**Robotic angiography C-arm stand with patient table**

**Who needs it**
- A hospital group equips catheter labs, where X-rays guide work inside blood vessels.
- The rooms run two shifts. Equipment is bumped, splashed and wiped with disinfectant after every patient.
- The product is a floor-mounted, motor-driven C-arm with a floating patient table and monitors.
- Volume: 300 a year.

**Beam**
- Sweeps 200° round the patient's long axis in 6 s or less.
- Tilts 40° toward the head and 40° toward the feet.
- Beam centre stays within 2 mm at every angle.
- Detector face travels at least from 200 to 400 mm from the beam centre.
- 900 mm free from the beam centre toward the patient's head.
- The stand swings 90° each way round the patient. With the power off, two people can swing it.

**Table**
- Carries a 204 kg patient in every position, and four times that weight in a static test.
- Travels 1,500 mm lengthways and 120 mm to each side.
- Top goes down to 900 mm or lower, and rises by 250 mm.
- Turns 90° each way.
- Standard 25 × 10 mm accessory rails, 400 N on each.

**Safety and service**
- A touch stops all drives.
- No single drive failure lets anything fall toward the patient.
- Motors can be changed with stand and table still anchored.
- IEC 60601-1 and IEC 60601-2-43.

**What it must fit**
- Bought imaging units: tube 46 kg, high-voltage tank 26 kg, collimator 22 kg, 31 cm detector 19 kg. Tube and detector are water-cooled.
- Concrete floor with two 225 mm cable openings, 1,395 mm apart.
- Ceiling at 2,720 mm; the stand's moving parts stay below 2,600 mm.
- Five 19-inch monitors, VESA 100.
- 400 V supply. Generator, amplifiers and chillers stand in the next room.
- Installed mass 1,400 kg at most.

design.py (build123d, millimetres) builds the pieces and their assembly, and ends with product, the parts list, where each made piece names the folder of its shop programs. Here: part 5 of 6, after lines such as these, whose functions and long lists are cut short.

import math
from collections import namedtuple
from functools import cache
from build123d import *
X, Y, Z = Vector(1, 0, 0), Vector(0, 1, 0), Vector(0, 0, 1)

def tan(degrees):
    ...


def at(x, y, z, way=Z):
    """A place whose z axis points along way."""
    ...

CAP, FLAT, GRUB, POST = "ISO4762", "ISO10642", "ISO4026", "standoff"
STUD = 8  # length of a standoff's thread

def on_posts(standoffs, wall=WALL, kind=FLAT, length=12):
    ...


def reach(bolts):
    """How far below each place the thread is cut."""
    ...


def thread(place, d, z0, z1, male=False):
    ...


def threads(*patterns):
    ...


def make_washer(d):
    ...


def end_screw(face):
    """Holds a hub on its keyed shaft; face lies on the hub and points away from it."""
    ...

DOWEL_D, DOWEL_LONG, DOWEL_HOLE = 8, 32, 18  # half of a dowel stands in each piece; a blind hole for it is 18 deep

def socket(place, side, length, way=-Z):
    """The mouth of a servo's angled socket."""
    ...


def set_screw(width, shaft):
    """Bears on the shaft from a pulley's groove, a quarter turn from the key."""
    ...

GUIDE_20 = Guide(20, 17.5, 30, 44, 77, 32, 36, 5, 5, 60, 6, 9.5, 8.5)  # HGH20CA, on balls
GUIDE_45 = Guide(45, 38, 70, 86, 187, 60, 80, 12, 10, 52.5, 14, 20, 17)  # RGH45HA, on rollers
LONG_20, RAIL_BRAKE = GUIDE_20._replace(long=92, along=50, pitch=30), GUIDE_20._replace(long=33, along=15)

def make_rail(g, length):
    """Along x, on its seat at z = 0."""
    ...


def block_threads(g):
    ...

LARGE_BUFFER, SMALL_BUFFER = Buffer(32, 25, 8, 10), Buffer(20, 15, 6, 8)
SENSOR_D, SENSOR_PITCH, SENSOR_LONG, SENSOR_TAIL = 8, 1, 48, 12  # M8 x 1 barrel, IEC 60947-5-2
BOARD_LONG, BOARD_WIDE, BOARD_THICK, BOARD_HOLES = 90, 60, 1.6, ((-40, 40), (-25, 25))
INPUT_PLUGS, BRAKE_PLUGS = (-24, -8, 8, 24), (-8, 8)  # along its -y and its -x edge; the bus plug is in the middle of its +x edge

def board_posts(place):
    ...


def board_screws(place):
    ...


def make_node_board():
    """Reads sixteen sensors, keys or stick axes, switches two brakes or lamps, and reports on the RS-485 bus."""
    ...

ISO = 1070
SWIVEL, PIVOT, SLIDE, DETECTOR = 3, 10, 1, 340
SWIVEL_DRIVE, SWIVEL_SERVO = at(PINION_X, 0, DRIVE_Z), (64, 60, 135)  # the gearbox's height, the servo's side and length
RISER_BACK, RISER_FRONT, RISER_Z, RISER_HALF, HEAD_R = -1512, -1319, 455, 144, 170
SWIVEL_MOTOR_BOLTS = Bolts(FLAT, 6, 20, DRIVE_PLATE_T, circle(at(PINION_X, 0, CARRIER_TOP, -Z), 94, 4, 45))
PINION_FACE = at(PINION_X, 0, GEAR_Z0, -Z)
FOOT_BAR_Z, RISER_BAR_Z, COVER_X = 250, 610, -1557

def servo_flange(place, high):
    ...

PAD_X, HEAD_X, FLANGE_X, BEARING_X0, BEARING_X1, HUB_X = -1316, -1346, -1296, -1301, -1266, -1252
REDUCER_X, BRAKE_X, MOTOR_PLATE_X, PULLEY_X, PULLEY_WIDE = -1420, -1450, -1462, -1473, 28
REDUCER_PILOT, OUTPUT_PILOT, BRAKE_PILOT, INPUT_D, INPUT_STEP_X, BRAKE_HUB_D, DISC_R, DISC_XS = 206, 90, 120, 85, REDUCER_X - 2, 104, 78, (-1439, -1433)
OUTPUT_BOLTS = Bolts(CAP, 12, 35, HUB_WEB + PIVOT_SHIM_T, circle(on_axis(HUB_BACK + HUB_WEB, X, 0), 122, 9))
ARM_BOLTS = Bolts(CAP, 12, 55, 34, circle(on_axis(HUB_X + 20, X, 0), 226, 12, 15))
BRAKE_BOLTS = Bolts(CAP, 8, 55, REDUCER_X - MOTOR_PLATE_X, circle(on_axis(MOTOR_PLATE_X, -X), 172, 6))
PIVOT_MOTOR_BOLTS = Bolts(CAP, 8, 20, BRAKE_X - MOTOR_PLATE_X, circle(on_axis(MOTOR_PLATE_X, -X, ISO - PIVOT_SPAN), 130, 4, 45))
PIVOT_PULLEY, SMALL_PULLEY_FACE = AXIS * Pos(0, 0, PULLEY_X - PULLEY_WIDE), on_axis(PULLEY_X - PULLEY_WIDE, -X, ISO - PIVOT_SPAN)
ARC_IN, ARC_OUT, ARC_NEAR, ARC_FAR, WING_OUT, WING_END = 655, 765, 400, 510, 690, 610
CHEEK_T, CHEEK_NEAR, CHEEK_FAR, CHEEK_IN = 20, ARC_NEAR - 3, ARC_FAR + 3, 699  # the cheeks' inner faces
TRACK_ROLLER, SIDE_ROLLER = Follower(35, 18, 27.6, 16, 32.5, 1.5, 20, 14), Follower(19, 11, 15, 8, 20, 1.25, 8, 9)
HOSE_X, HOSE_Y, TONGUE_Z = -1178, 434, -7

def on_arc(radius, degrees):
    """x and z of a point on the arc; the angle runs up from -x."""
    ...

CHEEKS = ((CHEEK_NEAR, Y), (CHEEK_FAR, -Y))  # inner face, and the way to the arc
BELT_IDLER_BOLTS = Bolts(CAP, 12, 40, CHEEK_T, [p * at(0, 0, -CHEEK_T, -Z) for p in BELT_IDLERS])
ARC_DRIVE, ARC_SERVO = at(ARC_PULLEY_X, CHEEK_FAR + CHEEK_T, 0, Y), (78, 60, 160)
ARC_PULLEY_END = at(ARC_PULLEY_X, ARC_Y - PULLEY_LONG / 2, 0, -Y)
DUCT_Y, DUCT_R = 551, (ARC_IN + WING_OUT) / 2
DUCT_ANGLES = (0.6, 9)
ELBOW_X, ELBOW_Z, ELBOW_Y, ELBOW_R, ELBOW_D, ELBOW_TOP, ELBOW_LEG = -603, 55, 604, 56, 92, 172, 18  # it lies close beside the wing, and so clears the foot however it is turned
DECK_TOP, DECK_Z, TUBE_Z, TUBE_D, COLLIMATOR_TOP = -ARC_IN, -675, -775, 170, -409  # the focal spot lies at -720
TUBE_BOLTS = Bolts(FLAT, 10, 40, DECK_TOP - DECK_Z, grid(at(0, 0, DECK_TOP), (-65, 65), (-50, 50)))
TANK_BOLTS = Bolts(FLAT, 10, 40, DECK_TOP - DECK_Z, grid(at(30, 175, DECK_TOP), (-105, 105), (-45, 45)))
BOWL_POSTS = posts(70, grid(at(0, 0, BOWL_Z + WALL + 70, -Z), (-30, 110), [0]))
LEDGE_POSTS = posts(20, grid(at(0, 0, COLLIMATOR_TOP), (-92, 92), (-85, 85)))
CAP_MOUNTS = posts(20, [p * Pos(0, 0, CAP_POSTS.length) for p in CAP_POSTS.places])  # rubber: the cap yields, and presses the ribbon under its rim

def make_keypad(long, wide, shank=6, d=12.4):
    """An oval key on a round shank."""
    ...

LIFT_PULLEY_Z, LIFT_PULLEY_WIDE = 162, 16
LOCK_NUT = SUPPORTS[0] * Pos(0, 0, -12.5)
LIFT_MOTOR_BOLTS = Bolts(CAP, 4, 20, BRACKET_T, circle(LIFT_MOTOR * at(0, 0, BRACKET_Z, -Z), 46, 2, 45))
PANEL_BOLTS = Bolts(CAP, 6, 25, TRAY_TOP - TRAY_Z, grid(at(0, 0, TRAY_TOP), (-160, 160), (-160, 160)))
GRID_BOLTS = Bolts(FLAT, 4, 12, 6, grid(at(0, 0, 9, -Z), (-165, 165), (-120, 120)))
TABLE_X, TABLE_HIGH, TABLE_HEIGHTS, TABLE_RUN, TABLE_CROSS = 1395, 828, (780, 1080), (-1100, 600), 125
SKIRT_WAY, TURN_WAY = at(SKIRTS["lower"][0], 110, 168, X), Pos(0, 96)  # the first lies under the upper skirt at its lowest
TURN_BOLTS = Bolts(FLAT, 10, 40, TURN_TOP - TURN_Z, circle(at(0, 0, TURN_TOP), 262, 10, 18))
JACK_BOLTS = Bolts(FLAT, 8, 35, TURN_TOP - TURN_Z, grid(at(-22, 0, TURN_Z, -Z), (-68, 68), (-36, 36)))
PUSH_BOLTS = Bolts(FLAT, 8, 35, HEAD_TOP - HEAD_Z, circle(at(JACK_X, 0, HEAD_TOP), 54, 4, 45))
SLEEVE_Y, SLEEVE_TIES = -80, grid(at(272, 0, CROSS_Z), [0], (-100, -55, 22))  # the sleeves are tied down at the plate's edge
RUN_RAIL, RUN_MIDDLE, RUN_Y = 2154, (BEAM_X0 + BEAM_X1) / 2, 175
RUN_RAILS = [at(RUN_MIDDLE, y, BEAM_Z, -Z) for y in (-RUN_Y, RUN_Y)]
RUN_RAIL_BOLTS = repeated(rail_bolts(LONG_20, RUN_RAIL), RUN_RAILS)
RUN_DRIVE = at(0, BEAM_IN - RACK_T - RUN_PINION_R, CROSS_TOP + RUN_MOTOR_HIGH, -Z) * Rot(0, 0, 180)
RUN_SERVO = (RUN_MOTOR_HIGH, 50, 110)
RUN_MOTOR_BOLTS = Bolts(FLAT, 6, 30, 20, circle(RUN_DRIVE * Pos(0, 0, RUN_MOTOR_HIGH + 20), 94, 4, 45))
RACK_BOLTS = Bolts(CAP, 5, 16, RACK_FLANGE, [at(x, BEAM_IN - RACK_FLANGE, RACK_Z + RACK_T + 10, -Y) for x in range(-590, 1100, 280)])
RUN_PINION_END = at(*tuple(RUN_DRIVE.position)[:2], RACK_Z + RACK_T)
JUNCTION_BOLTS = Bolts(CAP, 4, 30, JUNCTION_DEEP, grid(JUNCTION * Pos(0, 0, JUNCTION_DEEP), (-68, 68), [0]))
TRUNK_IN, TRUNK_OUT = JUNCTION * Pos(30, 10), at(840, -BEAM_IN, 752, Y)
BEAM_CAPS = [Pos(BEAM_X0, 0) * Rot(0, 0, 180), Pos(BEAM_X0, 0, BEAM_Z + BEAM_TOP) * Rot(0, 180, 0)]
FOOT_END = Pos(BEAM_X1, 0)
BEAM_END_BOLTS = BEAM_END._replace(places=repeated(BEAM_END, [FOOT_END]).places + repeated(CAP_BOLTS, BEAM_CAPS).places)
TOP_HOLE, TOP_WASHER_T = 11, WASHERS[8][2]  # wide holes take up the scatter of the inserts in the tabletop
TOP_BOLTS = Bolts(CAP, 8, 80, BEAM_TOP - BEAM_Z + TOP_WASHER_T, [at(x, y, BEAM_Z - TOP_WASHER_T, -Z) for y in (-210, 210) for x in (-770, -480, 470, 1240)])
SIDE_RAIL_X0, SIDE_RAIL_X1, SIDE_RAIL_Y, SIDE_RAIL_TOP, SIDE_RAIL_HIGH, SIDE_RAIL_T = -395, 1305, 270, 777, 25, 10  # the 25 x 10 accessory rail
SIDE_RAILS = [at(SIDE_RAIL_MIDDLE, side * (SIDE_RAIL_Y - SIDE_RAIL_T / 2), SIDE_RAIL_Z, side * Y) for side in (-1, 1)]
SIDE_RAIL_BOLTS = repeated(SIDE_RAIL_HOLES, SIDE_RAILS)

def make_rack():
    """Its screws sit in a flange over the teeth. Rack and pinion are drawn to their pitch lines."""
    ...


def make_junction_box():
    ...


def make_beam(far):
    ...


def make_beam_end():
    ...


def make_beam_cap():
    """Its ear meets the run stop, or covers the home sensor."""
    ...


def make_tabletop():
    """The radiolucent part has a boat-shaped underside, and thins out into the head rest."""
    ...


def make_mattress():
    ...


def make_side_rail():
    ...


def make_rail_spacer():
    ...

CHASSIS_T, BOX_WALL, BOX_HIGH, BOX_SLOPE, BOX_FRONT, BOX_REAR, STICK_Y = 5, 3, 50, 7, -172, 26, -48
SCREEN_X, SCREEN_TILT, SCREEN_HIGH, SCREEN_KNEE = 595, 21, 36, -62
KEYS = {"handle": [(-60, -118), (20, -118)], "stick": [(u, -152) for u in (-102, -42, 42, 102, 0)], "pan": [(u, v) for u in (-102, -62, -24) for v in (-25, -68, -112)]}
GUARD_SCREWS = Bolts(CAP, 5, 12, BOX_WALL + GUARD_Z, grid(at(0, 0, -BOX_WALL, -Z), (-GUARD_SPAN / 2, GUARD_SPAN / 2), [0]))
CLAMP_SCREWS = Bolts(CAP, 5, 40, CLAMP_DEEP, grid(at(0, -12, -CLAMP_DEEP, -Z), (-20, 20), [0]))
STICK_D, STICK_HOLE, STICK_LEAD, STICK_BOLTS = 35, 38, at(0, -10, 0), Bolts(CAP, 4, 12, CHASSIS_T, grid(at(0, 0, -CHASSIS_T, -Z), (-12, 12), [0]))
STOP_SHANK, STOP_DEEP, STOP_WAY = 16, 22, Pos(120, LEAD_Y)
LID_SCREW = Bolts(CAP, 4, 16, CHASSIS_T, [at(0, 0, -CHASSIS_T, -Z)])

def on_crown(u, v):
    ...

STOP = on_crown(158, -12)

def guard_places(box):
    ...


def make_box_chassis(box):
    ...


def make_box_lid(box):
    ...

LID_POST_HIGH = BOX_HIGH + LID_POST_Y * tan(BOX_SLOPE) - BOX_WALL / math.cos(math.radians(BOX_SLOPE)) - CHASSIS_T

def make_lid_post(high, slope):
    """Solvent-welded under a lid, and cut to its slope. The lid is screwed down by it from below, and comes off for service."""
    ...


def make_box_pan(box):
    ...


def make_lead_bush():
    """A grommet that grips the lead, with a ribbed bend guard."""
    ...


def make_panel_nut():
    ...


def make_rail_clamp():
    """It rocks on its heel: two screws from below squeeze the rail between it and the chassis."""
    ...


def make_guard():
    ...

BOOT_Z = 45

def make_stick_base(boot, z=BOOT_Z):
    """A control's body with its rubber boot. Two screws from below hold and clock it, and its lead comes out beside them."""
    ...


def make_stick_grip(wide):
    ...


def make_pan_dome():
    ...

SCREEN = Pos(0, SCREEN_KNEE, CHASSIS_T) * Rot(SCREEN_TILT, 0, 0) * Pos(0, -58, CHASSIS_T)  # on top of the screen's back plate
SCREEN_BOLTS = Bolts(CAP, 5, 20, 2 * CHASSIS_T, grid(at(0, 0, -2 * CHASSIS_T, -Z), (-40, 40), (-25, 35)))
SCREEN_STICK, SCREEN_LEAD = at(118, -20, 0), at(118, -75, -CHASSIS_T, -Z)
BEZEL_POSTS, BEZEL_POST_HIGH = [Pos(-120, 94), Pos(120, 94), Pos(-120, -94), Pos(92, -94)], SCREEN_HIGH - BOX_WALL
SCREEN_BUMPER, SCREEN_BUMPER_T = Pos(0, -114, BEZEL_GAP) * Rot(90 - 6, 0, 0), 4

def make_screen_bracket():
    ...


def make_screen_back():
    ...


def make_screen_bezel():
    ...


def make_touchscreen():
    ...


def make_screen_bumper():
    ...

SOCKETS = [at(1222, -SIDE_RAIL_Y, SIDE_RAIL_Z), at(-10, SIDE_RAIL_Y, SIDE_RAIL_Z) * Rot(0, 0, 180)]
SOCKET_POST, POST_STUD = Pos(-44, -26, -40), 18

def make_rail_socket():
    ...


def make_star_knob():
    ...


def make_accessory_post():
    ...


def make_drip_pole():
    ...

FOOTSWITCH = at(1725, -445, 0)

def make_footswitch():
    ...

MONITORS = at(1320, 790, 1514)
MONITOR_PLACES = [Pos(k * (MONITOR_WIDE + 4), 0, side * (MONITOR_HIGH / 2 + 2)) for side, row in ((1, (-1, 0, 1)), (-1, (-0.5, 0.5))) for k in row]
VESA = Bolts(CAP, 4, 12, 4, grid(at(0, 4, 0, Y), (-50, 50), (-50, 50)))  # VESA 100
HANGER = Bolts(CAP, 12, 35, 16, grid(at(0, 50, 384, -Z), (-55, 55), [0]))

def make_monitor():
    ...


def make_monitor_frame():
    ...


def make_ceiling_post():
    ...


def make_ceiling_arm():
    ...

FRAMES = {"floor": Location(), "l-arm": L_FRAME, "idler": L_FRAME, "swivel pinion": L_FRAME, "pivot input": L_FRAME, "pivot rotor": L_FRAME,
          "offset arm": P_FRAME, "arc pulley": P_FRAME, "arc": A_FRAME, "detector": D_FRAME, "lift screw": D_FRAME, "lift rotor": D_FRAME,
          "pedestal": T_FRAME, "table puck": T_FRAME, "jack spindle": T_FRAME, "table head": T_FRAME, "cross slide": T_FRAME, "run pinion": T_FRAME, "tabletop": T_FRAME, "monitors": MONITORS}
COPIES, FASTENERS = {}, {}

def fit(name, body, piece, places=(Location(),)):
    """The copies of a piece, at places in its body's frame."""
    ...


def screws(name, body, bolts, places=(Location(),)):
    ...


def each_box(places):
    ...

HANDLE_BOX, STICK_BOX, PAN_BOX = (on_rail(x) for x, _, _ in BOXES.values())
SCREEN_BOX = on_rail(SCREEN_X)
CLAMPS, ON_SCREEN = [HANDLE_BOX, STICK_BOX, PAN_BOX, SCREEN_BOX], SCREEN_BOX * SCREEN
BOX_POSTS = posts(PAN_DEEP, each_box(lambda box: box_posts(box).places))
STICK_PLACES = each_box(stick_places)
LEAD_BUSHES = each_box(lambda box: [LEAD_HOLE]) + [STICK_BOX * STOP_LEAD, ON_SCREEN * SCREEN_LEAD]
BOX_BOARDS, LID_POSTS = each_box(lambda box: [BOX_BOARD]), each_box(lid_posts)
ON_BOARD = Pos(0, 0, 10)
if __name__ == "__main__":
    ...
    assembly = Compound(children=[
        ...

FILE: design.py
        *fit("Near beam", "tabletop", make_beam(0)),  # Near beam
        *fit("Far beam", "tabletop", make_beam(1)),  # Far beam
        *fit("Run rail", "tabletop", make_rail(LONG_20, RUN_RAIL), RUN_RAILS),  # Run rail
        *screws("Run rail screw", "tabletop", RUN_RAIL_BOLTS),  # Run rail screw
        *fit("Rack", "tabletop", make_rack()),  # Rack
        *screws("Rack screw", "tabletop", RACK_BOLTS),  # Rack screw
        *fit("Beam end", "tabletop", make_beam_end(), [FOOT_END]),  # Beam end
        *fit("Beam cap", "tabletop", make_beam_cap(), BEAM_CAPS),  # Beam cap
        *screws("Beam end screw", "tabletop", BEAM_END_BOLTS),  # Beam end screw
        *fit("Tabletop", "tabletop", make_tabletop()),  # Tabletop
        *fit("Tabletop washer", "tabletop", make_washer(8), [p * Pos(0, 0, -TOP_WASHER_T) for p in TOP_BOLTS.places]),  # Tabletop washer
        *screws("Tabletop screw", "tabletop", TOP_BOLTS),  # Tabletop screw
        *fit("Junction box", "tabletop", make_junction_box()),  # Junction box
        *screws("Junction box screw", "tabletop", JUNCTION_BOLTS),  # Junction box screw
        *fit("Mattress", "tabletop", make_mattress()),  # Mattress
        *fit("Rail spacer", "tabletop", make_rail_spacer(), [p * Pos(0, 0, -SIDE_RAIL_BOLTS.grip) for p in SIDE_RAIL_BOLTS.places]),  # Rail spacer
        *fit("Side rail", "tabletop", make_side_rail(), SIDE_RAILS),  # Side rail
        *screws("Side rail screw", "tabletop", SIDE_RAIL_BOLTS),  # Side rail screw
        *fit("Rail clamp", "tabletop", make_rail_clamp(), CLAMPS),  # Rail clamp
        *screws("Rail clamp screw", "tabletop", CLAMP_SCREWS, CLAMPS),  # Rail clamp screw
        *fit("Handle box chassis", "tabletop", make_box_chassis("handle"), [HANDLE_BOX]),  # Handle box chassis
        *fit("Handle box lid", "tabletop", make_box_lid("handle"), [HANDLE_BOX]),  # Handle box lid
        *fit("Handle box pan", "tabletop", make_box_pan("handle"), [HANDLE_BOX]),  # Handle box pan
        *fit("Joystick box chassis", "tabletop", make_box_chassis("stick"), [STICK_BOX]),  # Joystick box chassis
        *fit("Joystick box lid", "tabletop", make_box_lid("stick"), [STICK_BOX]),  # Joystick box lid
        *fit("Joystick box pan", "tabletop", make_box_pan("stick"), [STICK_BOX]),  # Joystick box pan
        *fit("Panning box chassis", "tabletop", make_box_chassis("pan"), [PAN_BOX]),  # Panning box chassis
        *fit("Panning box lid", "tabletop", make_box_lid("pan"), [PAN_BOX]),  # Panning box lid
        *fit("Panning box pan", "tabletop", make_box_pan("pan"), [PAN_BOX]),  # Panning box pan
        *screws("Box post", "tabletop", BOX_POSTS),  # Box post
        *screws("Box screw", "tabletop", on_posts(BOX_POSTS)),  # Box screw
        *fit("Lid post", "tabletop", make_lid_post(LID_POST_HIGH, BOX_SLOPE), LID_POSTS),  # Lid post
        *screws("Lid screw", "tabletop", LID_SCREW, LID_POSTS),  # Lid screw
        *screws("Control board post", "tabletop", board_posts(Location()), BOX_BOARDS),  # Control board post
        *fit("Control board", "tabletop", make_node_board(), [p * ON_BOARD for p in BOX_BOARDS]),  # Control board
        *screws("Control board screw", "tabletop", board_screws(Location()), BOX_BOARDS),  # Control board screw
        *fit("Handle base", "tabletop", make_stick_base(27), STICK_PLACES[:1]),  # Handle base
        *fit("Handle grip", "tabletop", make_stick_grip(31), STICK_PLACES[:1]),  # Handle grip
        *fit("Joystick base", "tabletop", make_stick_base(30), STICK_PLACES[1:5]),  # Joystick base
        *fit("Joystick grip", "tabletop", make_stick_grip(16), STICK_PLACES[1:5]),  # Joystick grip
        *fit("Panning dome", "tabletop", make_pan_dome(), STICK_PLACES[5:]),  # Panning dome
        *screws("Stick screw", "tabletop", STICK_BOLTS, [*STICK_PLACES, ON_SCREEN * SCREEN_STICK]),  # Stick screw
        *fit("Rocker key", "tabletop", make_keypad(62, 36), [HANDLE_BOX * on_crown(*k) for k in KEYS["handle"]]),  # Rocker key
        *fit("Oval key", "tabletop", make_keypad(52, 28), [STICK_BOX * on_crown(*k) for k in KEYS["stick"][:4]]),  # Oval key

        *fit("Middle key", "tabletop", make_keypad(20, 18), [STICK_BOX * on_crown(*KEYS["stick"][4])]),  # Middle key
        *fit("Small key", "tabletop", make_keypad(20, 18), [PAN_BOX * on_crown(*k) for k in KEYS["pan"]]),  # Small key
        *fit("Stop button", "tabletop", make_keypad(38, 26, STOP_DEEP, STOP_SHANK), [STICK_BOX * STOP]),  # Stop button
        *fit("Stop button nut", "tabletop", make_panel_nut(), [STICK_BOX * STOP * at(0, 0, -BOX_WALL, -Z)]),  # Stop button nut
        *fit("Guard", "tabletop", make_guard(), each_box(guard_places)),  # Guard
        *screws("Guard screw", "tabletop", GUARD_SCREWS, each_box(guard_places)),  # Guard screw
        *fit("Lead bush", "tabletop", make_lead_bush(), LEAD_BUSHES),  # Lead bush
        *fit("Screen bracket", "tabletop", make_screen_bracket(), [SCREEN_BOX]),  # Screen bracket
        *fit("Screen back", "tabletop", make_screen_back(), [ON_SCREEN]),  # Screen back
        *fit("Touchscreen", "tabletop", make_touchscreen(), [ON_SCREEN]),  # Touchscreen
        *screws("Screen screw", "tabletop", SCREEN_BOLTS, [ON_SCREEN]),  # Screen screw
        *fit("Screen bezel", "tabletop", make_screen_bezel(), [ON_SCREEN]),  # Screen bezel
        *fit("Bezel post", "tabletop", make_lid_post(BEZEL_POST_HIGH, 0), [ON_SCREEN * p for p in BEZEL_POSTS]),  # Bezel post
        *screws("Bezel screw", "tabletop", LID_SCREW, [ON_SCREEN * p for p in BEZEL_POSTS]),  # Bezel screw
        *fit("Screen bumper", "tabletop", make_screen_bumper(), [ON_SCREEN * SCREEN_BUMPER]),  # Screen bumper
        *fit("Screen stick base", "tabletop", make_stick_base(29, SCREEN_HIGH), [ON_SCREEN * SCREEN_STICK]),  # Screen stick base
        *fit("Screen stick grip", "tabletop", make_stick_grip(15.5), [ON_SCREEN * SCREEN_STICK * Pos(0, 0, SCREEN_HIGH - BOOT_Z)]),  # Screen stick grip
        *fit("Rail socket", "tabletop", make_rail_socket(), SOCKETS),  # Rail socket
        *fit("Star knob", "tabletop", make_star_knob(), [p * at(4, -SIDE_RAIL_T / 2, 0, -Y) for p in SOCKETS]),  # Star knob
        *fit("Accessory post", "tabletop", make_accessory_post(), [SOCKETS[0] * SOCKET_POST]),  # Accessory post
        *fit("Drip pole", "tabletop", make_drip_pole(), [SOCKETS[1] * SOCKET_POST]),  # Drip pole
        *fit("Footswitch", "floor", make_footswitch(), [FOOTSWITCH]),  # Footswitch
        *fit("Ceiling post", "floor", make_ceiling_post(), [MONITORS]),  # Ceiling post
        *fit("Ceiling arm", "monitors", make_ceiling_arm()),  # Ceiling arm
        *fit("Monitor frame", "monitors", make_monitor_frame()),  # Monitor frame
        *screws("Hanger screw", "monitors", HANGER),  # Hanger screw
        *fit("Monitor", "monitors", make_monitor(), MONITOR_PLACES),  # Monitor
        *screws("Monitor screw", "monitors", VESA, MONITOR_PLACES),  # Monitor screw
    ])

    WHITE, BLACK, DARK = "#e9e6dc", "#1d1d20", "#3d3f43"
    IRON, CAST, ALU, SHEET, STEEL = "cast iron", "aluminium A356", "aluminium 6061-T6", "aluminium 5052-H32", "mild steel S235"

    def made(material, finish, *names, folder=None):
        return {n: {"folder": folder or n.lower().replace(" ", "_"), "material": material, "finish": finish} for n in names}

    def unit(what, finish, parts, material="steel"):
        """The parts of one bought unit: name, grams, and threads if it has any."""
        return {p[0]: {"bought": what, "finish": finish, "material": material, "grams": p[1], **({"threads": p[2]} if len(p) > 2 else {})} for p in parts}

    def fastener(b):
        if b.kind != POST:
            return {"bought": f"{b.kind} M{b.d}x{b.length}"}
        return {"bought": f"hex standoff M{b.d} x {b.length:g} male-female", "finish": "zinc steel", "material": "steel",
                "threads": [thread(Location(), b.d, 0, -STUD, True), thread(Location(), b.d, b.length, b.length - min(12, b.length - 1))]}

    def stud(d, long):
        return [thread(Location(), d, 0, -long, True)]

    def set_screwed(width, shaft):
        grub = set_screw(width, shaft)
        return [thread(grub.places[0], grub.d, 0, -grub.length)]

    def follower_stud(f):
        return [{**thread(Location(), f.stud, -f.collar_long, -f.long, True), "pitch": f.pitch}]

    SOCKET_THREADS = [thread(at(4, 0, 0, -Y), 10, SIDE_RAIL_T / 2 + 0.5, 22), thread(SOCKET_POST, 16, 66, 46)]
    SENSOR_THREAD = [{**thread(Location(), SENSOR_D, 0, -SENSOR_LONG, True), "pitch": SENSOR_PITCH}]
    PINNED, SLEEVED = ("Riser", "Carriage", "Cheek", "Arc", "End block"), ("Swivel stop", "Table dog", "Cross stop", "Run stop")
    pieces = {
        **made(IRON, WHITE + " paint", "Foot", "Riser"),
        **made(STEEL, WHITE + " paint", "Floor plate", "Belly plate"),
        **made(STEEL, BLACK + " paint", "Drive carrier", "Swivel drive plate", "Table base", "Turn plate", "Upright"),
        **made("steel C45", "blackened steel", "Idler pin", "Idler gear", "Swivel pinion", "Pivot hub", "Side roller block", "Roller spacer", "Table puck"),
        **made("steel C45", "blackened steel", "Pivot stop", "Pivot dog", folder="pivot_stop"),
        **made("steel C45", "blackened steel", "Run stop", folder="tall_stop"),
        **made("steel C45", "blackened steel", "Swivel stop", "Table dog", "Cross stop", "Cross dog", folder="short_stop"),
        **made("steel DC01", "zinc steel", "Belt comb"),
        **made(STEEL, "zinc steel", "Belt clamp"),
        **made(CAST, "aluminium", "Offset arm", "Tube arm"),
        **made(ALU, "aluminium", "Pivot housing", "Pivot motor plate", "Carriage block", "Near cheek", "Far cheek", "Cheek tie", "End block", "Lift plate", "Nut bracket",
               "Arc stop", "Lift sled", "Lift brake plate",
               "Lift motor bracket", "Detector tray", "Gusset", "Lifting column", "Head plate", "Cover batten", "Cross plate", "Rail clamp"),
        **made(ALU, WHITE + " paint", "Arc", "Near beam", "Far beam", "Beam end", "Beam cap"),
        **made(SHEET, "aluminium", "Drum band", "Cover stay", "Handle box chassis", "Joystick box chassis", "Panning box chassis", "Screen bracket", "Screen back"),
        **made(SHEET, WHITE + " paint", "Guard"),
        **made("spring steel", "steel", "Inner track", "Outer track", "Side track"),
        **made("stainless steel 304", "stainless steel", "Side rail", "Rail spacer", "Accessory post", "Roller shim", "Pivot shim"),
        **made("steel DC01", BLACK + " paint", "Lower skirt"),
        **made("steel DC01", WHITE + " paint", "Upper skirt", "Cap skirt"),
        **made("ABS V0", WHITE + " plastic", "Drum hood", "Rear cover", "Board cover", "Tube bowl", "Tube cover", "Tube cap", "Detector face cover", "Detector top cover",
               "Column back cover",
               "Column front cover", "Handle box lid", "Handle box pan", "Joystick box lid", "Joystick box pan", "Panning box lid", "Panning box pan", "Screen bezel",
               "Upper end cover", "Lower end cover", "Hose saddle", "Lid post", "Bezel post"),
        **made("ABS V0", BLACK + " plastic", "Carriage near cover", "Carriage far cover", "Arc motor cover", "Arm back cover", "Arm front cover"),
        **made("rubber EPDM", DARK + " rubber", "Floor seal", "End bumper", "Cap bumper", "Column bumper", "Lower bumper", "Upper bumper"),
        **made("rubber EPDM", "grey rubber", "Screen bumper"),
        **made("foam", "grey rubber", "Notch collar"),
        **made("FR4", "green", "Riser board", "Tube board", "Detector board", "Table board", "Control board", folder="node_board"),
        **unit("four-point slewing bearing 280 x 488 x 38 with external gear m4 z120", "steel",
               [("Swivel outer ring", 16200), ("Swivel inner ring", 13000)]),
        **{f"{joint} dowel": {"bought": f"ISO2338 {DOWEL_D}x{DOWEL_LONG}"} for joint in (*PINNED, "Pivot stop", "Dog")},
        **unit("diamond locating pin 8 x 32", "steel", [(f"{joint} diamond pin", 10) for joint in PINNED]),
        **unit("closing plug for a 40 hole", WHITE + " rubber", [("Foot plug", 12)], "rubber"),
        **unit("countersunk shaft end washer 28 x 5 for M6", "blackened steel",
               [(f"{hub} washer", 21) for hub in ("Pinion", "Pivot pulley", "Arc pulley", "Run pinion")]),
        **unit("rubber sleeve 29 x 38 x 16, 90 Shore A", "black rubber", [(name + " sleeve", 8) for name in SLEEVED], "rubber"),
        **unit("polyurethane buffer 32 x 25 with M8 stud", "#d8c27a rubber", [("Pivot buffer", 30, stud(LARGE_BUFFER.stud, LARGE_BUFFER.stud_long))], "polyurethane"),
        **unit("polyurethane buffer 20 x 15 with M6 stud", "#d8c27a rubber", [("Arc buffer", 10, stud(SMALL_BUFFER.stud, SMALL_BUFFER.stud_long))], "polyurethane"),
        **{n: {"bought": "BEARING 6205"} for n in ("Idler bearing inner ring", "Idler bearing outer ring")},
        **unit("servo gear motor 90 N m at its slip clutch, 200 W 3000 rpm, right-angle 270:1, with brake and absolute encoder on the output", "black paint",
               [("Swivel gear motor", 5200, threads(SWIVEL_MOTOR_BOLTS)), ("Swivel motor shaft", 300, threads(end_screw(PINION_FACE)))]),
        **unit("crossed roller bearing 200 x 330 x 35", "steel", [("Pivot outer ring", 8200), ("Pivot inner ring", 5600, threads(ARM_BOLTS))]),
        **unit("hollow-shaft cycloidal reducer size 100, 150:1, 980 N m", "steel",
               [("Pivot reducer case", 13000, threads(BRAKE_BOLTS)), ("Pivot reducer output", 5000, threads(OUTPUT_BOLTS)), ("Pivot reducer input", 2600)]),
        **unit("spring-applied hollow brake 24 V 30 W, 20 N m", "blackened steel", [("Pivot brake", 3300), ("Pivot brake hub", 1500)]),
        **unit("servo motor 1 kW 3000 rpm, 3.2 N m, 110 frame, absolute encoder", "black paint",
               [("Pivot motor", 5300, threads(PIVOT_MOTOR_BOLTS)), ("Pivot motor shaft", 360, threads(end_screw(SMALL_PULLEY_FACE)))]),
        **unit("timing pulley HTD 8M 60 teeth", "aluminium", [("Pivot large pulley", 900, set_screwed(PULLEY_WIDE, INPUT_D))], "aluminium"),
        **unit("timing pulley HTD 8M 20 teeth", "steel", [("Pivot small pulley", 350)]),
        **unit("timing belt HTD 8M 960 x 20", "black rubber", [("Pivot belt", 120)], "rubber"),
        **unit("absolute magnetic encoder read head 24 V", "black plastic", [("Pivot encoder reader", 90)], "aluminium"),
        **unit("magnetic encoder ring 250 x 262 x 9", "steel", [("Pivot encoder ring", 330)]),
        **unit("cam follower KRVE35 with eccentric collar", "steel", [("Track roller", 180, follower_stud(TRACK_ROLLER))]),
        **unit("cam follower KRV19", "steel", [("Side roller", 33, follower_stud(SIDE_ROLLER))]),
        "Track roller washer": {"bought": "ISO7089 M16"}, "Track roller nut": {"bought": "ISO4035 M16x1.5"},
        "Side roller washer": {"bought": "ISO7089 M8"}, "Side roller nut": {"bought": "ISO4035 M8"}, "Tabletop washer": {"bought": "ISO7089 M8"},
        **unit("servo gear motor 70 N m, 400 W 3000 rpm, right-angle 120:1, with brake and absolute encoder", "black paint",
               [("Arc gear motor", 5800), ("Arc motor shaft", 550, threads(end_screw(ARC_PULLEY_END)))]),
        **unit("open steel-cord timing belt T10 x 32", "grey plastic", [("Arc belt", 270), ("Arc belt loop", 35)], "polyurethane"),
        **unit("flanged timing pulley T10 32 teeth, for two belts 32 wide", "aluminium", [("Arc pulley", 1480)], "aluminium"),
        **unit("belt tension roller 60 x 76 on an eccentric post", "aluminium", [("Belt idler", 820, [thread(Location(), 12, 0, reach(BELT_IDLER_BOLTS) - CHEEK_T)])], "aluminium"),
        **unit("absolute magnetic tape read head 24 V", "black plastic", [("Arc read head", 30), ("Table read head", 30)], "aluminium"),
        **unit("self-adhesive absolute magnetic tape 10 x 1.5", "black rubber", [("Arc tape", 80), ("Table tape", 68)], "rubber"),
        **unit("flange fitting for corrugated conduit, 90 outside", WHITE + " plastic", [("Hose cuff", 70)], "plastic"),
        **unit("swivelling 90 degree elbow for corrugated conduit, 90 outside", WHITE + " plastic", [("Hose elbow", 380)], "plastic"),
        **unit("LED indicator 24 V 0.3 W, green", "#6fe62e plastic", [("Hub lamp", 5)], "plastic"),
        **unit("push button 16 mm 24 V", "grey plastic", [("Hub button", 15)], "plastic"),
        **unit("rotating-anode X-ray tube in water-cooled lead-lined housing, 125 kV", "grey paint", [("X-ray tube", 46000, threads(TUBE_BOLTS, BOWL_POSTS))]),
        **unit("high-voltage tank 125 kV", "grey paint", [("High-voltage tank", 26000, threads(TANK_BOLTS))]),
        **unit("motorised X-ray collimator with copper filters, 24 V", "grey paint", [("Collimator", 22000, threads(LEDGE_POSTS))]),
        **unit("water-cooled flat panel X-ray detector 31 cm, 24 V", "grey paint", [("Flat detector", 19000, threads(PANEL_BOLTS, GRID_BOLTS))]),
        **unit("capacitive proximity sensor foil, 24 V", "black plastic", [("Proximity foil", 40), ("Rim foil", 60), ("Cover foil", 140), ("Bowl foil", 30)], "plastic"),
        **unit("ribbon switch, cut to shape, 24 V", DARK + " rubber", [("Cap ribbon", 90), ("Rim ribbon", 85), ("Slot ribbon", 15)], "rubber"),
        **unit("contact mat switch, cut to shape, 24 V", DARK + " rubber", [("End mat", 170), ("Column mat", 140)], "rubber"),
        **unit("rubber mount 15 x 20, M4 male-female", "black rubber",
               [("Cap mount", 9, [*stud(4, STUD), thread(Location(), 4, CAP_MOUNTS.length, CAP_MOUNTS.length - 10)])], "rubber"),
        **unit("anti-scatter grid 31 cm", "black paint", [("Scatter grid", 1600)], "aluminium"),
        **unit("sealed oval key 96 x 22, 24 V", WHITE + " plastic", [("Cap key", 10)], "plastic"),
        **unit("sealed oval rocker key 78 x 40, 24 V", "#b9aaa8 plastic", [("Lift key", 14)], "plastic"),
        **unit("profile rail guide size 20, 550 long, with two blocks", "steel", [("Lift rail", 1220), ("Lift block", 300, block_threads(GUIDE_20))]),
        **unit("ball screw 16 x 5 with flange nut and safety nut", "steel",
               [("Ball screw", 760, [{**thread(LOCK_NUT, 12, 0, -18, True), "pitch": 1}]), ("Ball nut", 190), ("Safety nut", 175)]),
        **unit("lock nut M12 x 1", "blackened steel", [("Lock nut", 25, [{**thread(Location(), 12, 0, -14), "pitch": 1}])]),
        **unit("ball screw support bearing unit BK12", "blackened steel", [("Screw support", 410)]),
        **unit("spring-applied brake 24 V 8 W, 1.3 N m, with encoder", "blackened steel", [("Lift brake", 300), ("Lift brake hub", 40)]),
        **unit("polyurethane buffer ring 18 x 30 x 10", "#d8c27a rubber", [("Lift buffer", 5)], "polyurethane"),
        **unit("servo motor 150 W 3000 rpm, 0.48 N m, brake 0.5 N m, absolute encoder", "black paint",
               [("Lift motor", 750, threads(LIFT_MOTOR_BOLTS)), ("Lift motor shaft", 45)]),
        **unit("timing pulley HTD 3M 56 teeth", "aluminium", [("Lift large pulley", 90, set_screwed(LIFT_PULLEY_WIDE, 9))], "aluminium"),
        **unit("timing pulley HTD 3M 20 teeth", "aluminium", [("Lift small pulley", 12, set_screwed(LIFT_PULLEY_WIDE, 8))], "aluminium"),
        **unit("timing belt HTD 3M 261 x 9", "black rubber", [("Lift belt", 8)], "rubber"),
        **unit("inductive proximity sensor M8 x 1 with lock nut, 3 mm on all metals, 24 V", "steel",
               [(name, 20, SENSOR_THREAD) for name in ("Lift end sensor", "Table limit sensor", "Table home sensor")]),
        **unit("draw-wire position sensor 500 mm, 24 V", "black plastic", [("Cross sensor", 90)], "plastic"),
        **unit("slewing bearing 230 x 370 x 30 with spring-applied brake", "steel", [("Table outer ring", 7400), ("Table inner ring", 6300, threads(TURN_BOLTS))]),
        **unit("roller profile rail guide size 45, 495 long, with one long block", "steel", [("Table lift rail", 4950), ("Table lift block", 4130, block_threads(GUIDE_45))]),
        **unit("self-locking lead screw jack Tr30 x 6, 6 kN, with safety nut, stop collars and 750 W servo with brake and absolute encoder", "grey paint",
               [("Jack case", 10500, threads(JACK_BOLTS)), ("Jack spindle", 2300), ("Jack nut", 4600, threads(PUSH_BOLTS))]),
        **unit("profile rail guide size 20, 480 long, drilled every 30, with two long blocks and spring-applied rail brake", "steel",
               [("Cross rail", 1010), ("Cross block", 390, block_threads(LONG_20)), ("Cross brake", 150, block_threads(RAIL_BRAKE))]),
        **unit("profile rail guide size 20, 2154 long, drilled every 30, with two long blocks", "steel", [("Run rail", 4530), ("Run block", 390, block_threads(LONG_20))]),
        **unit("servo gear motor 12 N m, 100 W 3000 rpm, right-angle 75:1, with clutch, brake and absolute encoder", "black paint",
               [("Run gear motor", 2900, threads(RUN_MOTOR_BOLTS)), ("Run motor shaft", 100, threads(end_screw(RUN_PINION_END)))]),
        **unit("flanged rack and pinion set m1.5, 48 teeth, 1760 long", "steel", [("Rack", 4900), ("Run pinion", 450)]),
        **unit("junction box with an RS-485 repeater hub, four keyed bus sockets, 24 V, and a separate one for the stop circuit", "grey plastic", [("Junction box", 150)], "plastic"),
        **unit("carbon-fibre tabletop 3330 x 460", BLACK + " paint", [("Tabletop", 24000, threads(TOP_BOLTS))], "carbon fibre"),
        **unit("covered foam mattress", "#9b9ea3 plastic", [("Mattress", 4500)], "foam"),
        **unit("twist handle with enable switch, 24 V", DARK + " plastic", [("Handle base", 120, threads(STICK_BOLTS)), ("Handle grip", 110)], "plastic"),
        **unit("Hall-effect joystick with enable switch, 24 V", DARK + " plastic", [("Joystick base", 110, threads(STICK_BOLTS)), ("Joystick grip", 50)], "plastic"),
        **unit("short Hall-effect joystick, 24 V", DARK + " plastic", [("Screen stick base", 100, threads(STICK_BOLTS)), ("Screen stick grip", 50)], "plastic"),
        **unit("panning handle with brake release switch, 24 V", DARK + " plastic", [("Panning dome", 220, threads(STICK_BOLTS))], "plastic"),
        **unit("sealed oval rocker key 62 x 36, 24 V", DARK + " plastic", [("Rocker key", 12)], "plastic"),
        **unit("sealed oval key 52 x 28, 24 V", "#9a9c9e plastic", [("Oval key", 8)], "plastic"),
        **unit("sealed key 20 x 18, 24 V", "#cfcec8 plastic", [("Small key", 3), ("Middle key", 3)], "plastic"),
        **unit("strain relief grommet 16 with bend guard, for 6 mm cable", WHITE + " rubber", [("Lead bush", 12)], "rubber"),
        **unit("latching emergency stop button 16 mm, two NC contacts, 24 V", "#c0281e plastic",
               [("Stop button", 20, [{**thread(Location(), STOP_SHANK, 0, -STOP_DEEP, True), "pitch": 1}])], "plastic"),
        **unit("panel nut M16 x 1", "black plastic", [("Stop button nut", 1, [{**thread(Location(), STOP_SHANK, 0, 4), "pitch": 1}])], "plastic"),
        **unit("touchscreen panel computer 10.4 in, 24 V 15 W", "#3f72c4 plastic", [("Touchscreen", 1100, threads(SCREEN_BOLTS))], "plastic"),
        **unit("accessory rail socket for 25 x 10 rail", "stainless steel", [("Rail socket", 700, SOCKET_THREADS)], "stainless steel"),
        **unit("star knob 52 with M10 stud", "black plastic", [("Star knob", 60, [thread(Location(), 10, 0, 22, True)])]),
        **unit("drip pole with two hooks", "stainless steel", [("Drip pole", 800, [thread(Location(), 16, 48, 66, True)])], "stainless steel"),
        **unit("sealed two-pedal footswitch with guard, 24 V", "#a9aaa4 paint", [("Footswitch", 3200)], "aluminium"),
        **unit("ceiling spring arm for monitors, with friction brake in its swivel", WHITE + " paint", [("Ceiling post", 12000), ("Ceiling arm", 43000, threads(HANGER))],
               "aluminium"),
        **unit("carrier frame for five monitors", BLACK + " paint", [("Monitor frame", 14000)], "aluminium"),
        **unit("medical monitor 19 in, 230 V 45 W", BLACK + " plastic", [("Monitor", 5500, threads(VESA))], "plastic"),
        **{name: fastener(b) for name, b in FASTENERS.items()},
    }
    for grip in ("Handle grip", "Joystick grip", "Screen stick grip"):
        pieces[grip]["finish"] = "chrome"
    for name in ("Hood", "Rear cover", "Board cover", "End cover", "Bowl", "Tube cap", "Face cover", "Top cover", "Column", "Box"):
        pieces[name + " screw"]["finish"] = WHITE + " paint"
    for name in ("Carriage cover", "Arm back", "Arm cover", "Lower skirt", "Monitor"):
        pieces[name + " screw"]["finish"] = "blackened steel"
    pieces["Accessory post"]["threads"] = [thread(Location(), 16, 48, 66, True)]

    def copies(name):
        return [name] if name[-1].isdigit() else [f"{name}-{k + 1}" for k in range(len(COPIES[name][1]))]

    def point(body, p):
        return [round(v, 4) for v in (FRAMES[body] * Pos(Vector(p))).position]

    def heading(body, way):
        return [round(v, 6) for v in (FRAMES[body] * Pos(Vector(way).normalized())).position - FRAMES[body].position]

    def body_of(name):
        return COPIES[name.rpartition("-")[0] if name[-1].isdigit() else name][0]

    def put(names, way=None, travel=60):
        """A step of the order; names are joined by commas, and way lies in the first one's frame."""
        names = names.split(", ")
        return [{"put": [c for n in names for c in copies(n)], **({"from": heading(body_of(names[0]), way), "travel": travel} if way else {})}]

    def axial(name, part=slice(None), travel=None, way=Z):
        """Steps for copies that come in along their own axes, one for each direction."""
        ways = {}
        for copy, place in list(zip(copies(name), COPIES[name][1]))[part]:
            ways.setdefault(tuple(round(v, 5) + 0 for v in (place * Pos(way)).position - place.position), []).append(copy)
        b = FASTENERS.get(name)
        return [{"put": group, "from": list(w), "travel": travel or (STUD if b.kind == POST else b.length + b.sunk) + 2} for w, group in ways.items()]

    def fasten(*names):
        return [step for name in names for step in axial(name)]

    def group(name, steps, body=None, way=None, travel=60):
        return [{"group": name, "steps": steps}, {"put": ["@" + name], **({"from": heading(body, way), "travel": travel} if way else {})}]

    def hinge(name, on, moves, where, way, **more):
        return {"name": name, "type": "hinge", "on": on, "moves": moves, "at": point(on, where), "axis": heading(on, way), **more}

    def slide(name, on, moves, where, way, **more):
        return {**hinge(name, on, moves, where, way, **more), "type": "slide"}

    def about(limits, pose):
        return [v - pose for v in limits]

    def joined(how, *pairs):
        return [[a, b, how] for first, second in pairs for a in copies(first) for b in copies(second)]

    NEAR, FAR = slice(0, 4), slice(4, 8)

    def cheek_steps(k):
        side = (NEAR, FAR)[k]
        roller = lambda name, part: axial(name, part, 36) + axial(name + " washer", part, 22) + axial(name + " nut", part, 14)
        blocks = [step for n in (2 * k + 1, 2 * k + 2) for step in put(f"Roller shim-{n}", CHEEKS[k][1], 10) + group(f"side roller {n}",
                  put(f"Side roller block-{n}") + roller("Side roller", slice(n - 1, n)), "offset arm", CHEEKS[k][1], 30)]
        return put(("Near cheek", "Far cheek")[k]) + axial("Roller spacer", side, 10) + roller("Track roller", side) + blocks + axial("Side block screw", side)

    def stop_steps(name):
        return axial(name, travel=10) + fasten(name + " screw") + axial(name + " sleeve", travel=32)

    def pin_steps(joint, way=Z):
        return axial(joint + " dowel", travel=20, way=way) + axial(joint + " diamond pin", travel=20, way=way)

    def track_steps(name):
        return [{"put": copies(name), "turn": {"at": point("arc", (0, 0, 0)), "axis": heading("arc", Y), "angle": 180}, "from": heading("arc", X), "travel": 30}]

    def lid_steps(k, name, *more):
        return group(name, put(name) + axial("Lid post", slice(2 * k, 2 * k + 2), 40, -Z) + [step for steps in more for step in steps], "tabletop", Z, 30)

    def guard_steps(k):
        return axial("Guard", slice(k, k + 1), 15) + axial("Guard screw", slice(2 * k, 2 * k + 2))

    def end_steps(hub):
        return axial(hub + " washer", travel=10) + fasten(hub + " screw")

    def board_steps(name):
        return fasten(name + " post") + axial(name, travel=20) + fasten(name + " screw")

    def skirt_steps(name):
        return put(name + "-1", -Y, 280) + put(name + "-2", Y, 280) + fasten(name + " screw")

    order = [
        *group("floor bearing", [
            *put("Floor plate"), *stop_steps("Swivel stop"), *put("Swivel inner ring, Swivel outer ring", Z, 50), *fasten("Floor plate screw"),
            *group("foot", [*put("Foot"), *put("Drive carrier", -Z, 40), *fasten("Drive carrier screw"), *put("Belly plate", -Z, 20), *fasten("Belly plate screw")],
                   "l-arm", Z, 50),
            *fasten("Swivel ring screw"), *put("Floor seal", -Z, 20)]),
        *fasten("Foot earth screw"),
        {"group": "swivel drive", "steps": [
            *put("Swivel drive plate"), *put("Swivel gear motor, Swivel motor shaft", Z), *fasten("Swivel motor screw"), *put("Swivel pinion", -Z, 30), *end_steps("Pinion"),
            *group("idler", put("Idler gear") + put("Idler bearing inner ring, Idler bearing outer ring", -Z, 20) + put("Idler pin", -Z, 40), "l-arm", -Z, 40),
            *fasten("Idler screw")]},
        {"put": ["@swivel drive"], "path": [[round(v * long, 4) for v in heading("l-arm", way)] for way, long in ((Z, 32), (X, 164), (Z, 150))]},  # through the hatch
        *fasten("Drive plate screw"), *axial("Foot plug", travel=15), *pin_steps("Riser"), *put("Riser", Z, 30), *fasten("Riser screw"),
        *group("pivot unit", [
            *put("Pivot housing"), *put("Pivot reducer case, Pivot reducer output, Pivot reducer input", -X, 30), *fasten("Reducer screw"),
            *put("Pivot outer ring, Pivot inner ring", X, 30), *put("Pivot shim", X, 100),
            *group("hub", put("Pivot hub") + put("Pivot encoder ring", X, 25), "l-arm", X, 100), *fasten("Hub screw")], "l-arm", X, 220),
        *fasten("Pivot bearing screw"), *put("Pivot brake, Pivot brake hub", -X, 110),
        *group("pivot motor", put("Pivot motor plate") + put("Pivot motor, Pivot motor shaft", X, 70) + fasten("Pivot motor screw"), "l-arm", -X, 190),
        *fasten("Brake screw"),
        *put("Pivot large pulley, Pivot small pulley", -X, 45), *axial("Pivot pulley set screw", travel=40), *end_steps("Pivot pulley"),
        {"put": ["Pivot belt-1"], "in_place": "wound"},
        *axial("Pivot stop dowel", travel=20), *axial("Pivot stop", travel=20), *fasten("Pivot stop screw"), *axial("Pivot buffer", travel=12),
        *put("Pivot encoder reader", X, 50), *fasten("Reader screw"), *put("Drum band", X, 80),
        *board_steps("Riser board"), *fasten("Board cover post"), *put("Board cover", X, 60), *fasten("Board cover screw"),
        *fasten("Rear cover post", "Hood post", "Scoop post"), *put("Rear cover", -X, 55), *fasten("Rear cover screw"), *put("Drum hood", -X, 250), *fasten("Hood screw"),
        *group("offset arm", [*put("Offset arm"), *axial("Dog dowel", travel=20), *axial("Pivot dog", travel=20), *fasten("Dog screw"), *put("Arm back cover", -X, 20),
                              *fasten("Arm back screw")], "offset arm", X, 60),
        *fasten("Offset arm screw"), *pin_steps("Carriage"), *put("Carriage block", X, 30), *fasten("Carriage block screw"), *pin_steps("Cheek"),
        *group("near cheek", [*cheek_steps(0), *axial("Arc read head", travel=20), *fasten("Arc read head screw"), *put("Cheek tie", Y, 30), *axial("Tie screw", slice(0, 2))],
               "offset arm", -Y, 140),
        *axial("Cheek screw", slice(0, 8)),
        *group("arc", [
            *put("Arc"), *track_steps("Side track"), *track_steps("Inner track"), *track_steps("Outer track"),
            *(step for k, way in enumerate((-Y, -Y, Y, Y)) for step in group(f"arc stop {k + 1}", put(f"Arc stop-{k + 1}") + axial("Arc buffer", slice(k, k + 1), 10), "arc", way, 30)),
            *fasten("Arc stop screw"), *put("Arc tape", -X, 30),
            *axial("Belt comb", travel=20, way=-X), {"put": copies("Arc belt"), "in_place": "wound"}, *axial("Belt clamp", travel=20, way=-X),
            *fasten("Belt clamp screw", "Arc earth screw"),
            *pin_steps("Arc"), *put("End block", X, 30), *fasten("End block screw"), *pin_steps("End block"), *put("Notch collar", -Y, 130),
            *put("Tube arm", -Y, 30), *fasten("Tube arm screw"), *group("tube and tank", put("X-ray tube") + put("High-voltage tank", Y, 70), "arc", -Z, 100),
            *fasten("Tube screw", "Tank screw"),
            *put("Collimator", Z, 30), *fasten("Collimator screw"), *board_steps("Tube board"), *put("Cover stay", Z, 90), *fasten("Cover stay screw"),
            *fasten("Bowl post"), *group("bowl", put("Tube bowl") + put("Bowl foil", Z, 210), "arc", -Z, 220), *fasten("Bowl screw"),
            *fasten("Tube cover post"), *group("tube cover", put("Tube cover") + put("Cover foil", -Z, 310), "arc", Z, 350), *fasten("Tube cap post", "Tube cover screw"),
            *axial("Cap mount", travel=12), *put("Cap ribbon", Z, 70), *put("Cap bumper", Z, 70), *put("Tube cap", Z, 60), *fasten("Tube cap screw"),
            *axial("Cap key", travel=15)], "arc", Y, 140),
        *group("far cheek", cheek_steps(1) + put("Belt idler", -Y, 20) + fasten("Belt idler screw"), "offset arm", Y, 110), *axial("Cheek screw", slice(8, 16)),
        *axial("Tie screw", slice(2, 4)),
        *group("arc drive", put("Arc gear motor, Arc motor shaft") + put("Arc pulley", -Y, 80) + end_steps("Arc pulley"), "offset arm", Y, 130),
        *fasten("Arc motor screw"),
        {"put": copies("Arc belt loop"), "in_place": "threaded"}, *fasten("Carriage cover post"),
        *put("Carriage near cover", -Y, 140), *put("Carriage far cover", Y, 140), *fasten("Carriage cover screw"), *put("Arc motor cover", Y, 90),
        *axial("Hose cuff", travel=20),
        *fasten("Arm cover post"), *put("Arm front cover", X, 200), *fasten("Arm cover screw"), *axial("Hub lamp", travel=20), *axial("Hub button", travel=30),
        *put("Hose saddle", X, 40), *put("Hose elbow", Y, 40),
        *put("Lift plate", -Y, 30), *fasten("Lift plate screw"),
        *group("lift", [
            *put("Lift sled"), *put("Lift rail", Y, 30), *fasten("Lift rail screw"), *put("Lift block", Z, 420),
            *group("lift drive", [
                *put("Ball screw, Ball nut, Safety nut"), *put("Nut bracket", Z, 260), *fasten("Ball nut screw"), *put("Lift buffer", Z, 80), *put("Screw support-2", Z, 70),
                *put("Screw support-1", -Z, 80),
                *put("Lock nut", -Z, 60)], "detector", -Y, 90),
            *fasten("Support screw"), *put("Lift brake plate", Z, 40), *fasten("Brake plate screw"), *put("Lift brake, Lift brake hub", Z, 30), *fasten("Lift brake screw"),
            *group("lift motor", put("Lift motor bracket") + put("Lift motor, Lift motor shaft", Z, 40) + fasten("Lift motor screw"), "detector", -Z, 45),
            *fasten("Motor bracket screw"),
            *put("Lift large pulley, Lift small pulley", -Z, 20), *fasten("Large pulley set screw", "Small pulley set screw"),
            {"put": ["Lift belt-1"], "in_place": "wound"},
            *axial("Lift end sensor", travel=52),
            *put("Detector tray", -Z, 30), *fasten("Tray screw"), *put("Gusset", -Y, 30), *fasten("Gusset screw", "Gusset back screw"), *board_steps("Detector board")],
            "detector", -Y, 60),
        *fasten("Lift block screw", "Nut bracket screw"),
        *put("Flat detector", -Z, 30), *fasten("Detector screw"), *put("Scatter grid", -Z, 20), *fasten("Grid screw"),
        *fasten("Top cover post"), *put("Detector top cover", Z, 620), *fasten("Top cover screw"), *axial("Lift key", travel=15),
        *group("upper bumper", put("Upper bumper") + put("Rim foil", Z, 40), "detector", -Z, 130),
        *axial("Face cover post", travel=90), *group("face cover", put("Detector face cover") + put("Proximity foil", Z, 80), "detector", -Z, 90),
        *fasten("Face cover screw"), *put("Rim ribbon", -Z, 30), *put("Lower bumper", -Z, 45),
        *fasten("Column post"), *group("column cover", put("Column back cover") + put("Column front cover", -Y, 20), "detector", Z, 620), *fasten("Column screw"),
        *put("Slot ribbon", -Z, 30), *put("Column mat", -Z, 20), *put("Column bumper", -Z, 20),
        *fasten("End cover post"), *put("Upper end cover, Lower end cover", X, 160), *fasten("End cover screw"), *put("End mat", -Z, 20), *put("End bumper", -Z, 20),
        *put("Table base", Z, 50), *put("Table outer ring, Table inner ring", Z, 30), *fasten("Table ring screw"), *put("Table tape", Z, 30), *put("Table puck", Z, 30),
        *group("pedestal", [*put("Turn plate"), *put("Upright", Z, 30), *fasten("Upright screw", "Table earth screw"), *stop_steps("Table dog"),
                            *axial("Table read head", travel=20), *fasten("Table read head screw"), *put("Jack case, Jack spindle, Jack nut", Z, 30), *fasten("Jack screw")],
               "pedestal", Z, 30),
        *fasten("Turn plate screw"),
        *group("lifting column", [*put("Lifting column"), *axial("Table lift rail", travel=30), *fasten("Table lift rail screw", "Table limit pin"),
                                  *put("Table lift block", Z, 250)], "pedestal", Z, 500),
        *fasten("Table lift block screw"), *axial("Table limit sensor", travel=52), *skirt_steps("Lower skirt"),
        *group("table head", put("Head plate") + put("Cover batten", -Z, 20) + fasten("Batten screw"), "pedestal", Z, 30), *fasten("Head plate screw", "Push tube screw"),
        *skirt_steps("Upper skirt"), *skirt_steps("Cap skirt"),
        *put("Cross rail", Z, 30), *fasten("Cross rail screw"), *put("Cross block, Cross brake", Y, 350), *stop_steps("Cross stop"), *fasten("Wire anchor"),
        *group("table frame", [
            *put("Beam end"), *put("Near beam, Far beam", -X, 30), *put("Beam cap", -X, 30), *fasten("Beam end screw"),
            *put("Run rail", -Z, 30), *fasten("Run rail screw"), *put("Run block", -X, 1080), *put("Rack", -Y, 20), *fasten("Rack screw"),
            *group("cross slide", [*put("Cross plate"), *put("Run gear motor, Run motor shaft", Z, 30), *fasten("Run motor screw"), *put("Run pinion", Z, 20),
                                   *end_steps("Run pinion"),
                                   *axial("Cross dog", travel=12), *fasten("Cross dog screw"), *stop_steps("Run stop"),
                                   *put("Cross sensor", -Z, 20), *fasten("Cross sensor screw"),
                                   *axial("Table home sensor", travel=52), *board_steps("Table board")], "tabletop", -Z, 100),
            *fasten("Run block screw")], "tabletop", Z, 40),
        *fasten("Cross block screw", "Cross brake screw"), *put("Tabletop", Z, 30), *axial("Tabletop washer", travel=10), *fasten("Tabletop screw"), *put("Mattress", Z, 30),
        *put("Junction box", -Y, 20), *fasten("Junction box screw"),
        *axial("Rail spacer", travel=20), *axial("Side rail", travel=20), *fasten("Side rail screw"),
        *put("Rail socket-1", X, 160), *put("Rail socket-2", -X, 460), *axial("Star knob", travel=25), *put("Accessory post, Drip pole", Z, 25),
        *put("Rail clamp", -Z, 35), *put("Handle box chassis, Joystick box chassis, Panning box chassis, Screen bracket", Z, 30), *fasten("Rail clamp screw"),
        *lid_steps(0, "Handle box lid", axial("Rocker key", travel=15), guard_steps(0)), *lid_steps(2, "Panning box lid", axial("Small key", travel=15), guard_steps(1)),
        *lid_steps(1, "Joystick box lid", *(axial(name, travel=25) for name in ("Oval key", "Middle key", "Stop button", "Stop button nut"))), *fasten("Lid screw"),
        *put("Handle base, Handle grip", Z, 55), *put("Joystick base, Joystick grip", Z, 55), *put("Panning dome", Z, 55), *axial("Stick screw", slice(0, -2)),
        *board_steps("Control board"),  # every lead is plugged in from below, before the pans go on
        *fasten("Box post"), *put("Handle box pan, Joystick box pan, Panning box pan", -Z, 45), *fasten("Box screw"),
        *axial("Screen back", travel=20), *axial("Touchscreen", travel=20), *fasten("Screen screw"),
        *group("bezel", put("Screen bezel") + axial("Bezel post", travel=40, way=-Z) + axial("Screen bumper", travel=10), "tabletop", Plane(SCREEN).z_dir, 45),
        *fasten("Bezel screw"), {**axial("Screen stick base", travel=45)[0], "put": ["Screen stick base-1", "Screen stick grip-1"]}, *axial("Stick screw", slice(-2, None)),
        *axial("Lead bush", travel=12),
        *put("Footswitch", Z, 30), *put("Ceiling post, Ceiling arm", Z, 30), *put("Monitor frame", -Z, 30), *fasten("Hanger screw"), *put("Monitor", -Y, 30),
        *fasten("Monitor screw"),
    ]

    def bends(radius, *runs):
        """Points and directions along corners, rounded to radius; a run is a body and its corners, (x, y, z) or (x, y, z, own radius)."""
        corners = [(body, Vector(point(body, tuple(c)[:3])), (*tuple(c)[3:], radius)[0]) for body, *run in runs for c in run]
        ways = [(b[1] - a[1]).normalized() for a, b in zip(corners, corners[1:])]
        path = [(*corners[0][:2], ways[0])]
        for (body, p, r), a, b in zip(corners[1:], ways, ways[1:]):
            lead = r * tan(a.get_angle(b) / 2)
            path += [(body, p - a * lead, a), (body, p + b * lead, b)] if lead > 0.5 else [(body, p, (a + b).normalized())]
        return path + [(*corners[-1][:2], ways[-1])]

    def lane(path, *aside):
        """A path that runs beside another, set aside from its start."""
        offset, before, beside = Vector(heading(path[0][0], aside)) * Vector(aside).length, path[0][2], []
        for body, p, way in path:
            offset -= (before + way) * (offset.dot(way) / (1 + before.dot(way)))
            beside.append((body, p + offset, before := way))
        return beside

    def onward(path, lead, radius, *runs):
        """The path goes straight on for lead, and then through more corners."""
        body, p, way = path[-1]
        start = [(FRAMES[body].inverse() * Pos(p + way * k)).position for k in (0, lead)]
        return path + bends(radius, (body, *start), *runs)[1:]

    def plug(place, lead):
        """The last two corners of a cable that ends square on a place."""
        return (place * Pos(0, 0, lead)).position, place.position

    def unplug(place, lead):
        return plug(place, lead)[::-1]

    def bus(board):
        return board * ON_BOARD * at(BOARD_LONG / 2 + 1, 0, BOARD_THICK + 3, X)

    def output(board, k):
        return board * ON_BOARD * at(-BOARD_LONG / 2 - 1, BRAKE_PLUGS[k], BOARD_THICK + 3, -X)

    def inputs(board, k, pin=0):
        """One of the four pins of an input plug, which also has 24 V and ground; leads that share a plug are one loom."""
        return board * ON_BOARD * at(INPUT_PLUGS[k] + 2 * pin - 3, -BOARD_WIDE / 2 - 1, BOARD_THICK + 3, -Y)

    def shank(key, long=10):
        return key * at(0, 0, -long, -Z)

    def cable(d, finish, path):
        return {"d": d, "finish": finish, "through": [[body, [round(v, 2) for v in p], [round(v, 4) for v in way]] for body, p, way in path]}

    EARTH, BLUE, RED, GREY, ORANGE, PALE = "#8fb82a rubber", "#2456c4 rubber", "#c0281e rubber", "grey rubber", "orange rubber", WHITE + " rubber"
    BACK_X, LOW, HIGH = (RISER_BACK + COVER_X) / 2, 7 - DUCT_R, DUCT_R - 7  # the last two pass inside the end blocks' screws
    SPIGOTS = [at(215, TUBE_D / 2 + 8, TUBE_Z + z, Y) for z in (25, -25)]
    SWIVEL_PLUG, ARC_PLUG, RUN_PLUG = (socket(servo_flange(drive, high), *sizes)
                                       for drive, (high, *sizes) in ((SWIVEL_DRIVE, SWIVEL_SERVO), (ARC_DRIVE, ARC_SERVO), (RUN_DRIVE, RUN_SERVO)))
    HOSE = [("offset arm", (HOSE_X, HOSE_Y, 470, 200), (-960, 730, 470, 250)), ("arc", (ELBOW_X, ELBOW_Y + ELBOW_R, 470, 200))]  # its bow is the slack for the arc's range

    def trunk(side, stage):
        """From the floor hole past one side of the swivel drive (1), up behind the riser (2), through the pivot (3), along the offset arm (4) and through the hose (5)."""
        stages = [[("floor", (0, 0, 0), (0, 0, 8)), ("l-arm", (0, 0, 52, 42), (-75, 0, 52), (-150, side * 8, 80), (-215, side * 22, 92), (-365, side * 62, 100),
            (-420, side * 62, 100))],
                  [("l-arm", (-720, side * 62, 100), (-1000, 0, 100), (BACK_X, 0, 100), (BACK_X, 0, 440))],
                  [("l-arm", (BACK_X, 0, ISO), (-1440, 0, ISO)), ("offset arm", (HUB_X - 30, 0, 0))],
                  [("offset arm", (HOSE_X, 0, 0), (HOSE_X, 330, 0))],
                  [("offset arm", (HOSE_X, HOSE_Y, 0)), *HOSE, ("arc", (ELBOW_X, ELBOW_Y + ELBOW_R, ELBOW_Z, ELBOW_R), (ELBOW_X, ELBOW_Y - 1, ELBOW_Z))]]
        return bends(54, *(run for runs in stages[:stage] for run in runs))

    def duct(way, y, *more):
        """From the saddle through a hole into the arc's duct, and out at its upper or lower end."""
        hole = DUCT_ANGLES[way > 0]
        (x, z), first = on_arc(ARC_IN + 2.5, hole), hole + 1.4 * way
        along = [on_arc(DUCT_R + 0.8, first + (90 * way - first) * k / 10) for k in range(11)]
        return ("arc", (x + 30, y, z - 34 * way), (along[0][0], y, along[0][1]), *((u, y, v, 300) for u, v in along[1:]), *more)

    def to_tube(u, v, y, x, radius, *more):
        """Out of the duct's lower end, and through the collar."""
        return onward(lane(trunk(-1, 5), u, v), 23, radius, duct(-1, y, (x, y, LOW), *more))

    LOOP_YS, LOOP_TOP = (372, 306), 654 + DETECTOR / 2

    def to_detector(u, v, y, x, *more):
        """Through the slot in the column, up and over in a loop that rolls at half the lift's speed, and down to the sled's window. The six lines are sleeved into one flat band."""
        back, front = LOOP_YS
        return onward(lane(trunk(1, 5), u, v), 23, 26, duct(1, y, (x, y, HIGH), (x, back, HIGH), (x, back, LOOP_TOP, 32)),
                      ("detector", (x, front, LOOP_TOP - DETECTOR, 32), (x, front, 138), *more))

    def to_board(body, board, k, pin, *corners):
        """A lead of 3 mm, from a sensor or key to an input."""
        return cable(3, GREY, bends(10, (body, *corners, *plug(inputs(board, k, pin), 16 + pin))))

    def to_hub(y, start, *more):
        """From the riser board down the middle of the pivot."""
        return bends(13, ("l-arm", *start, (-1304, y - 80, 800), (-1375, y - 80, 800), (-1400, -112, 812 + y), (-1524, -112, 812 + y), (-1524, y, 832), (-1524, y, ISO - 25),
                          (-1440, y, ISO - 25)), ("offset arm", (HUB_X - 30, y, -25), *more))

    def to_cross_slide(x):
        """The sleeve that hangs from the cross slide to the pedestal."""
        return bends(76, ("pedestal", SKIRT_WAY.position + Y * x, (392, 110 + x, SKIRT_WAY.position.Z), (392, 110 + x, 14), (520, x - 20, 14)),
                     ("cross slide", (520, x - 20, 704), (270, x - 20, 704)))

    def to_frame(y=0):
        """The sleeve from the cross slide to the frame; 1,570 long, it lies on the cross plate when the top is run out."""
        x, _, z = TRUNK_OUT.position
        return bends(76, ("cross slide", (270, SLEEVE_Y + y, 704), (400, SLEEVE_Y + y, 704), (400, SLEEVE_Y + y, 200, 200)),
                     ("tabletop", (x + 120, y - 110, 200, 200), (x + 120, y - 110, z), (x + 30, y - 110, z)))

    def from_floor(x, y, *more):
        """Leads rise beside the table's axis, so that the swivel only twists them."""
        return ("floor", (TABLE_X + x / 5, y / 5, 0), (TABLE_X + x / 5, y / 5, 24.5)), ("pedestal", (x, y, 24.5), *more)

    def through_sleeve(k, lead, radius, *more):
        x, y, z = -k / 2, TURN_WAY.position.Y, SKIRT_WAY.position.Z
        return bends(22, *from_floor(x, y, (x, y, z + 0.7 * k), (x + 28, 135, z + 0.7 * k), (120, 135, z + 0.7 * k), (220, 110 + k, z), (280, 110 + k, z))) + onward(
            to_cross_slide(k), lead, radius, ("cross slide", *more))
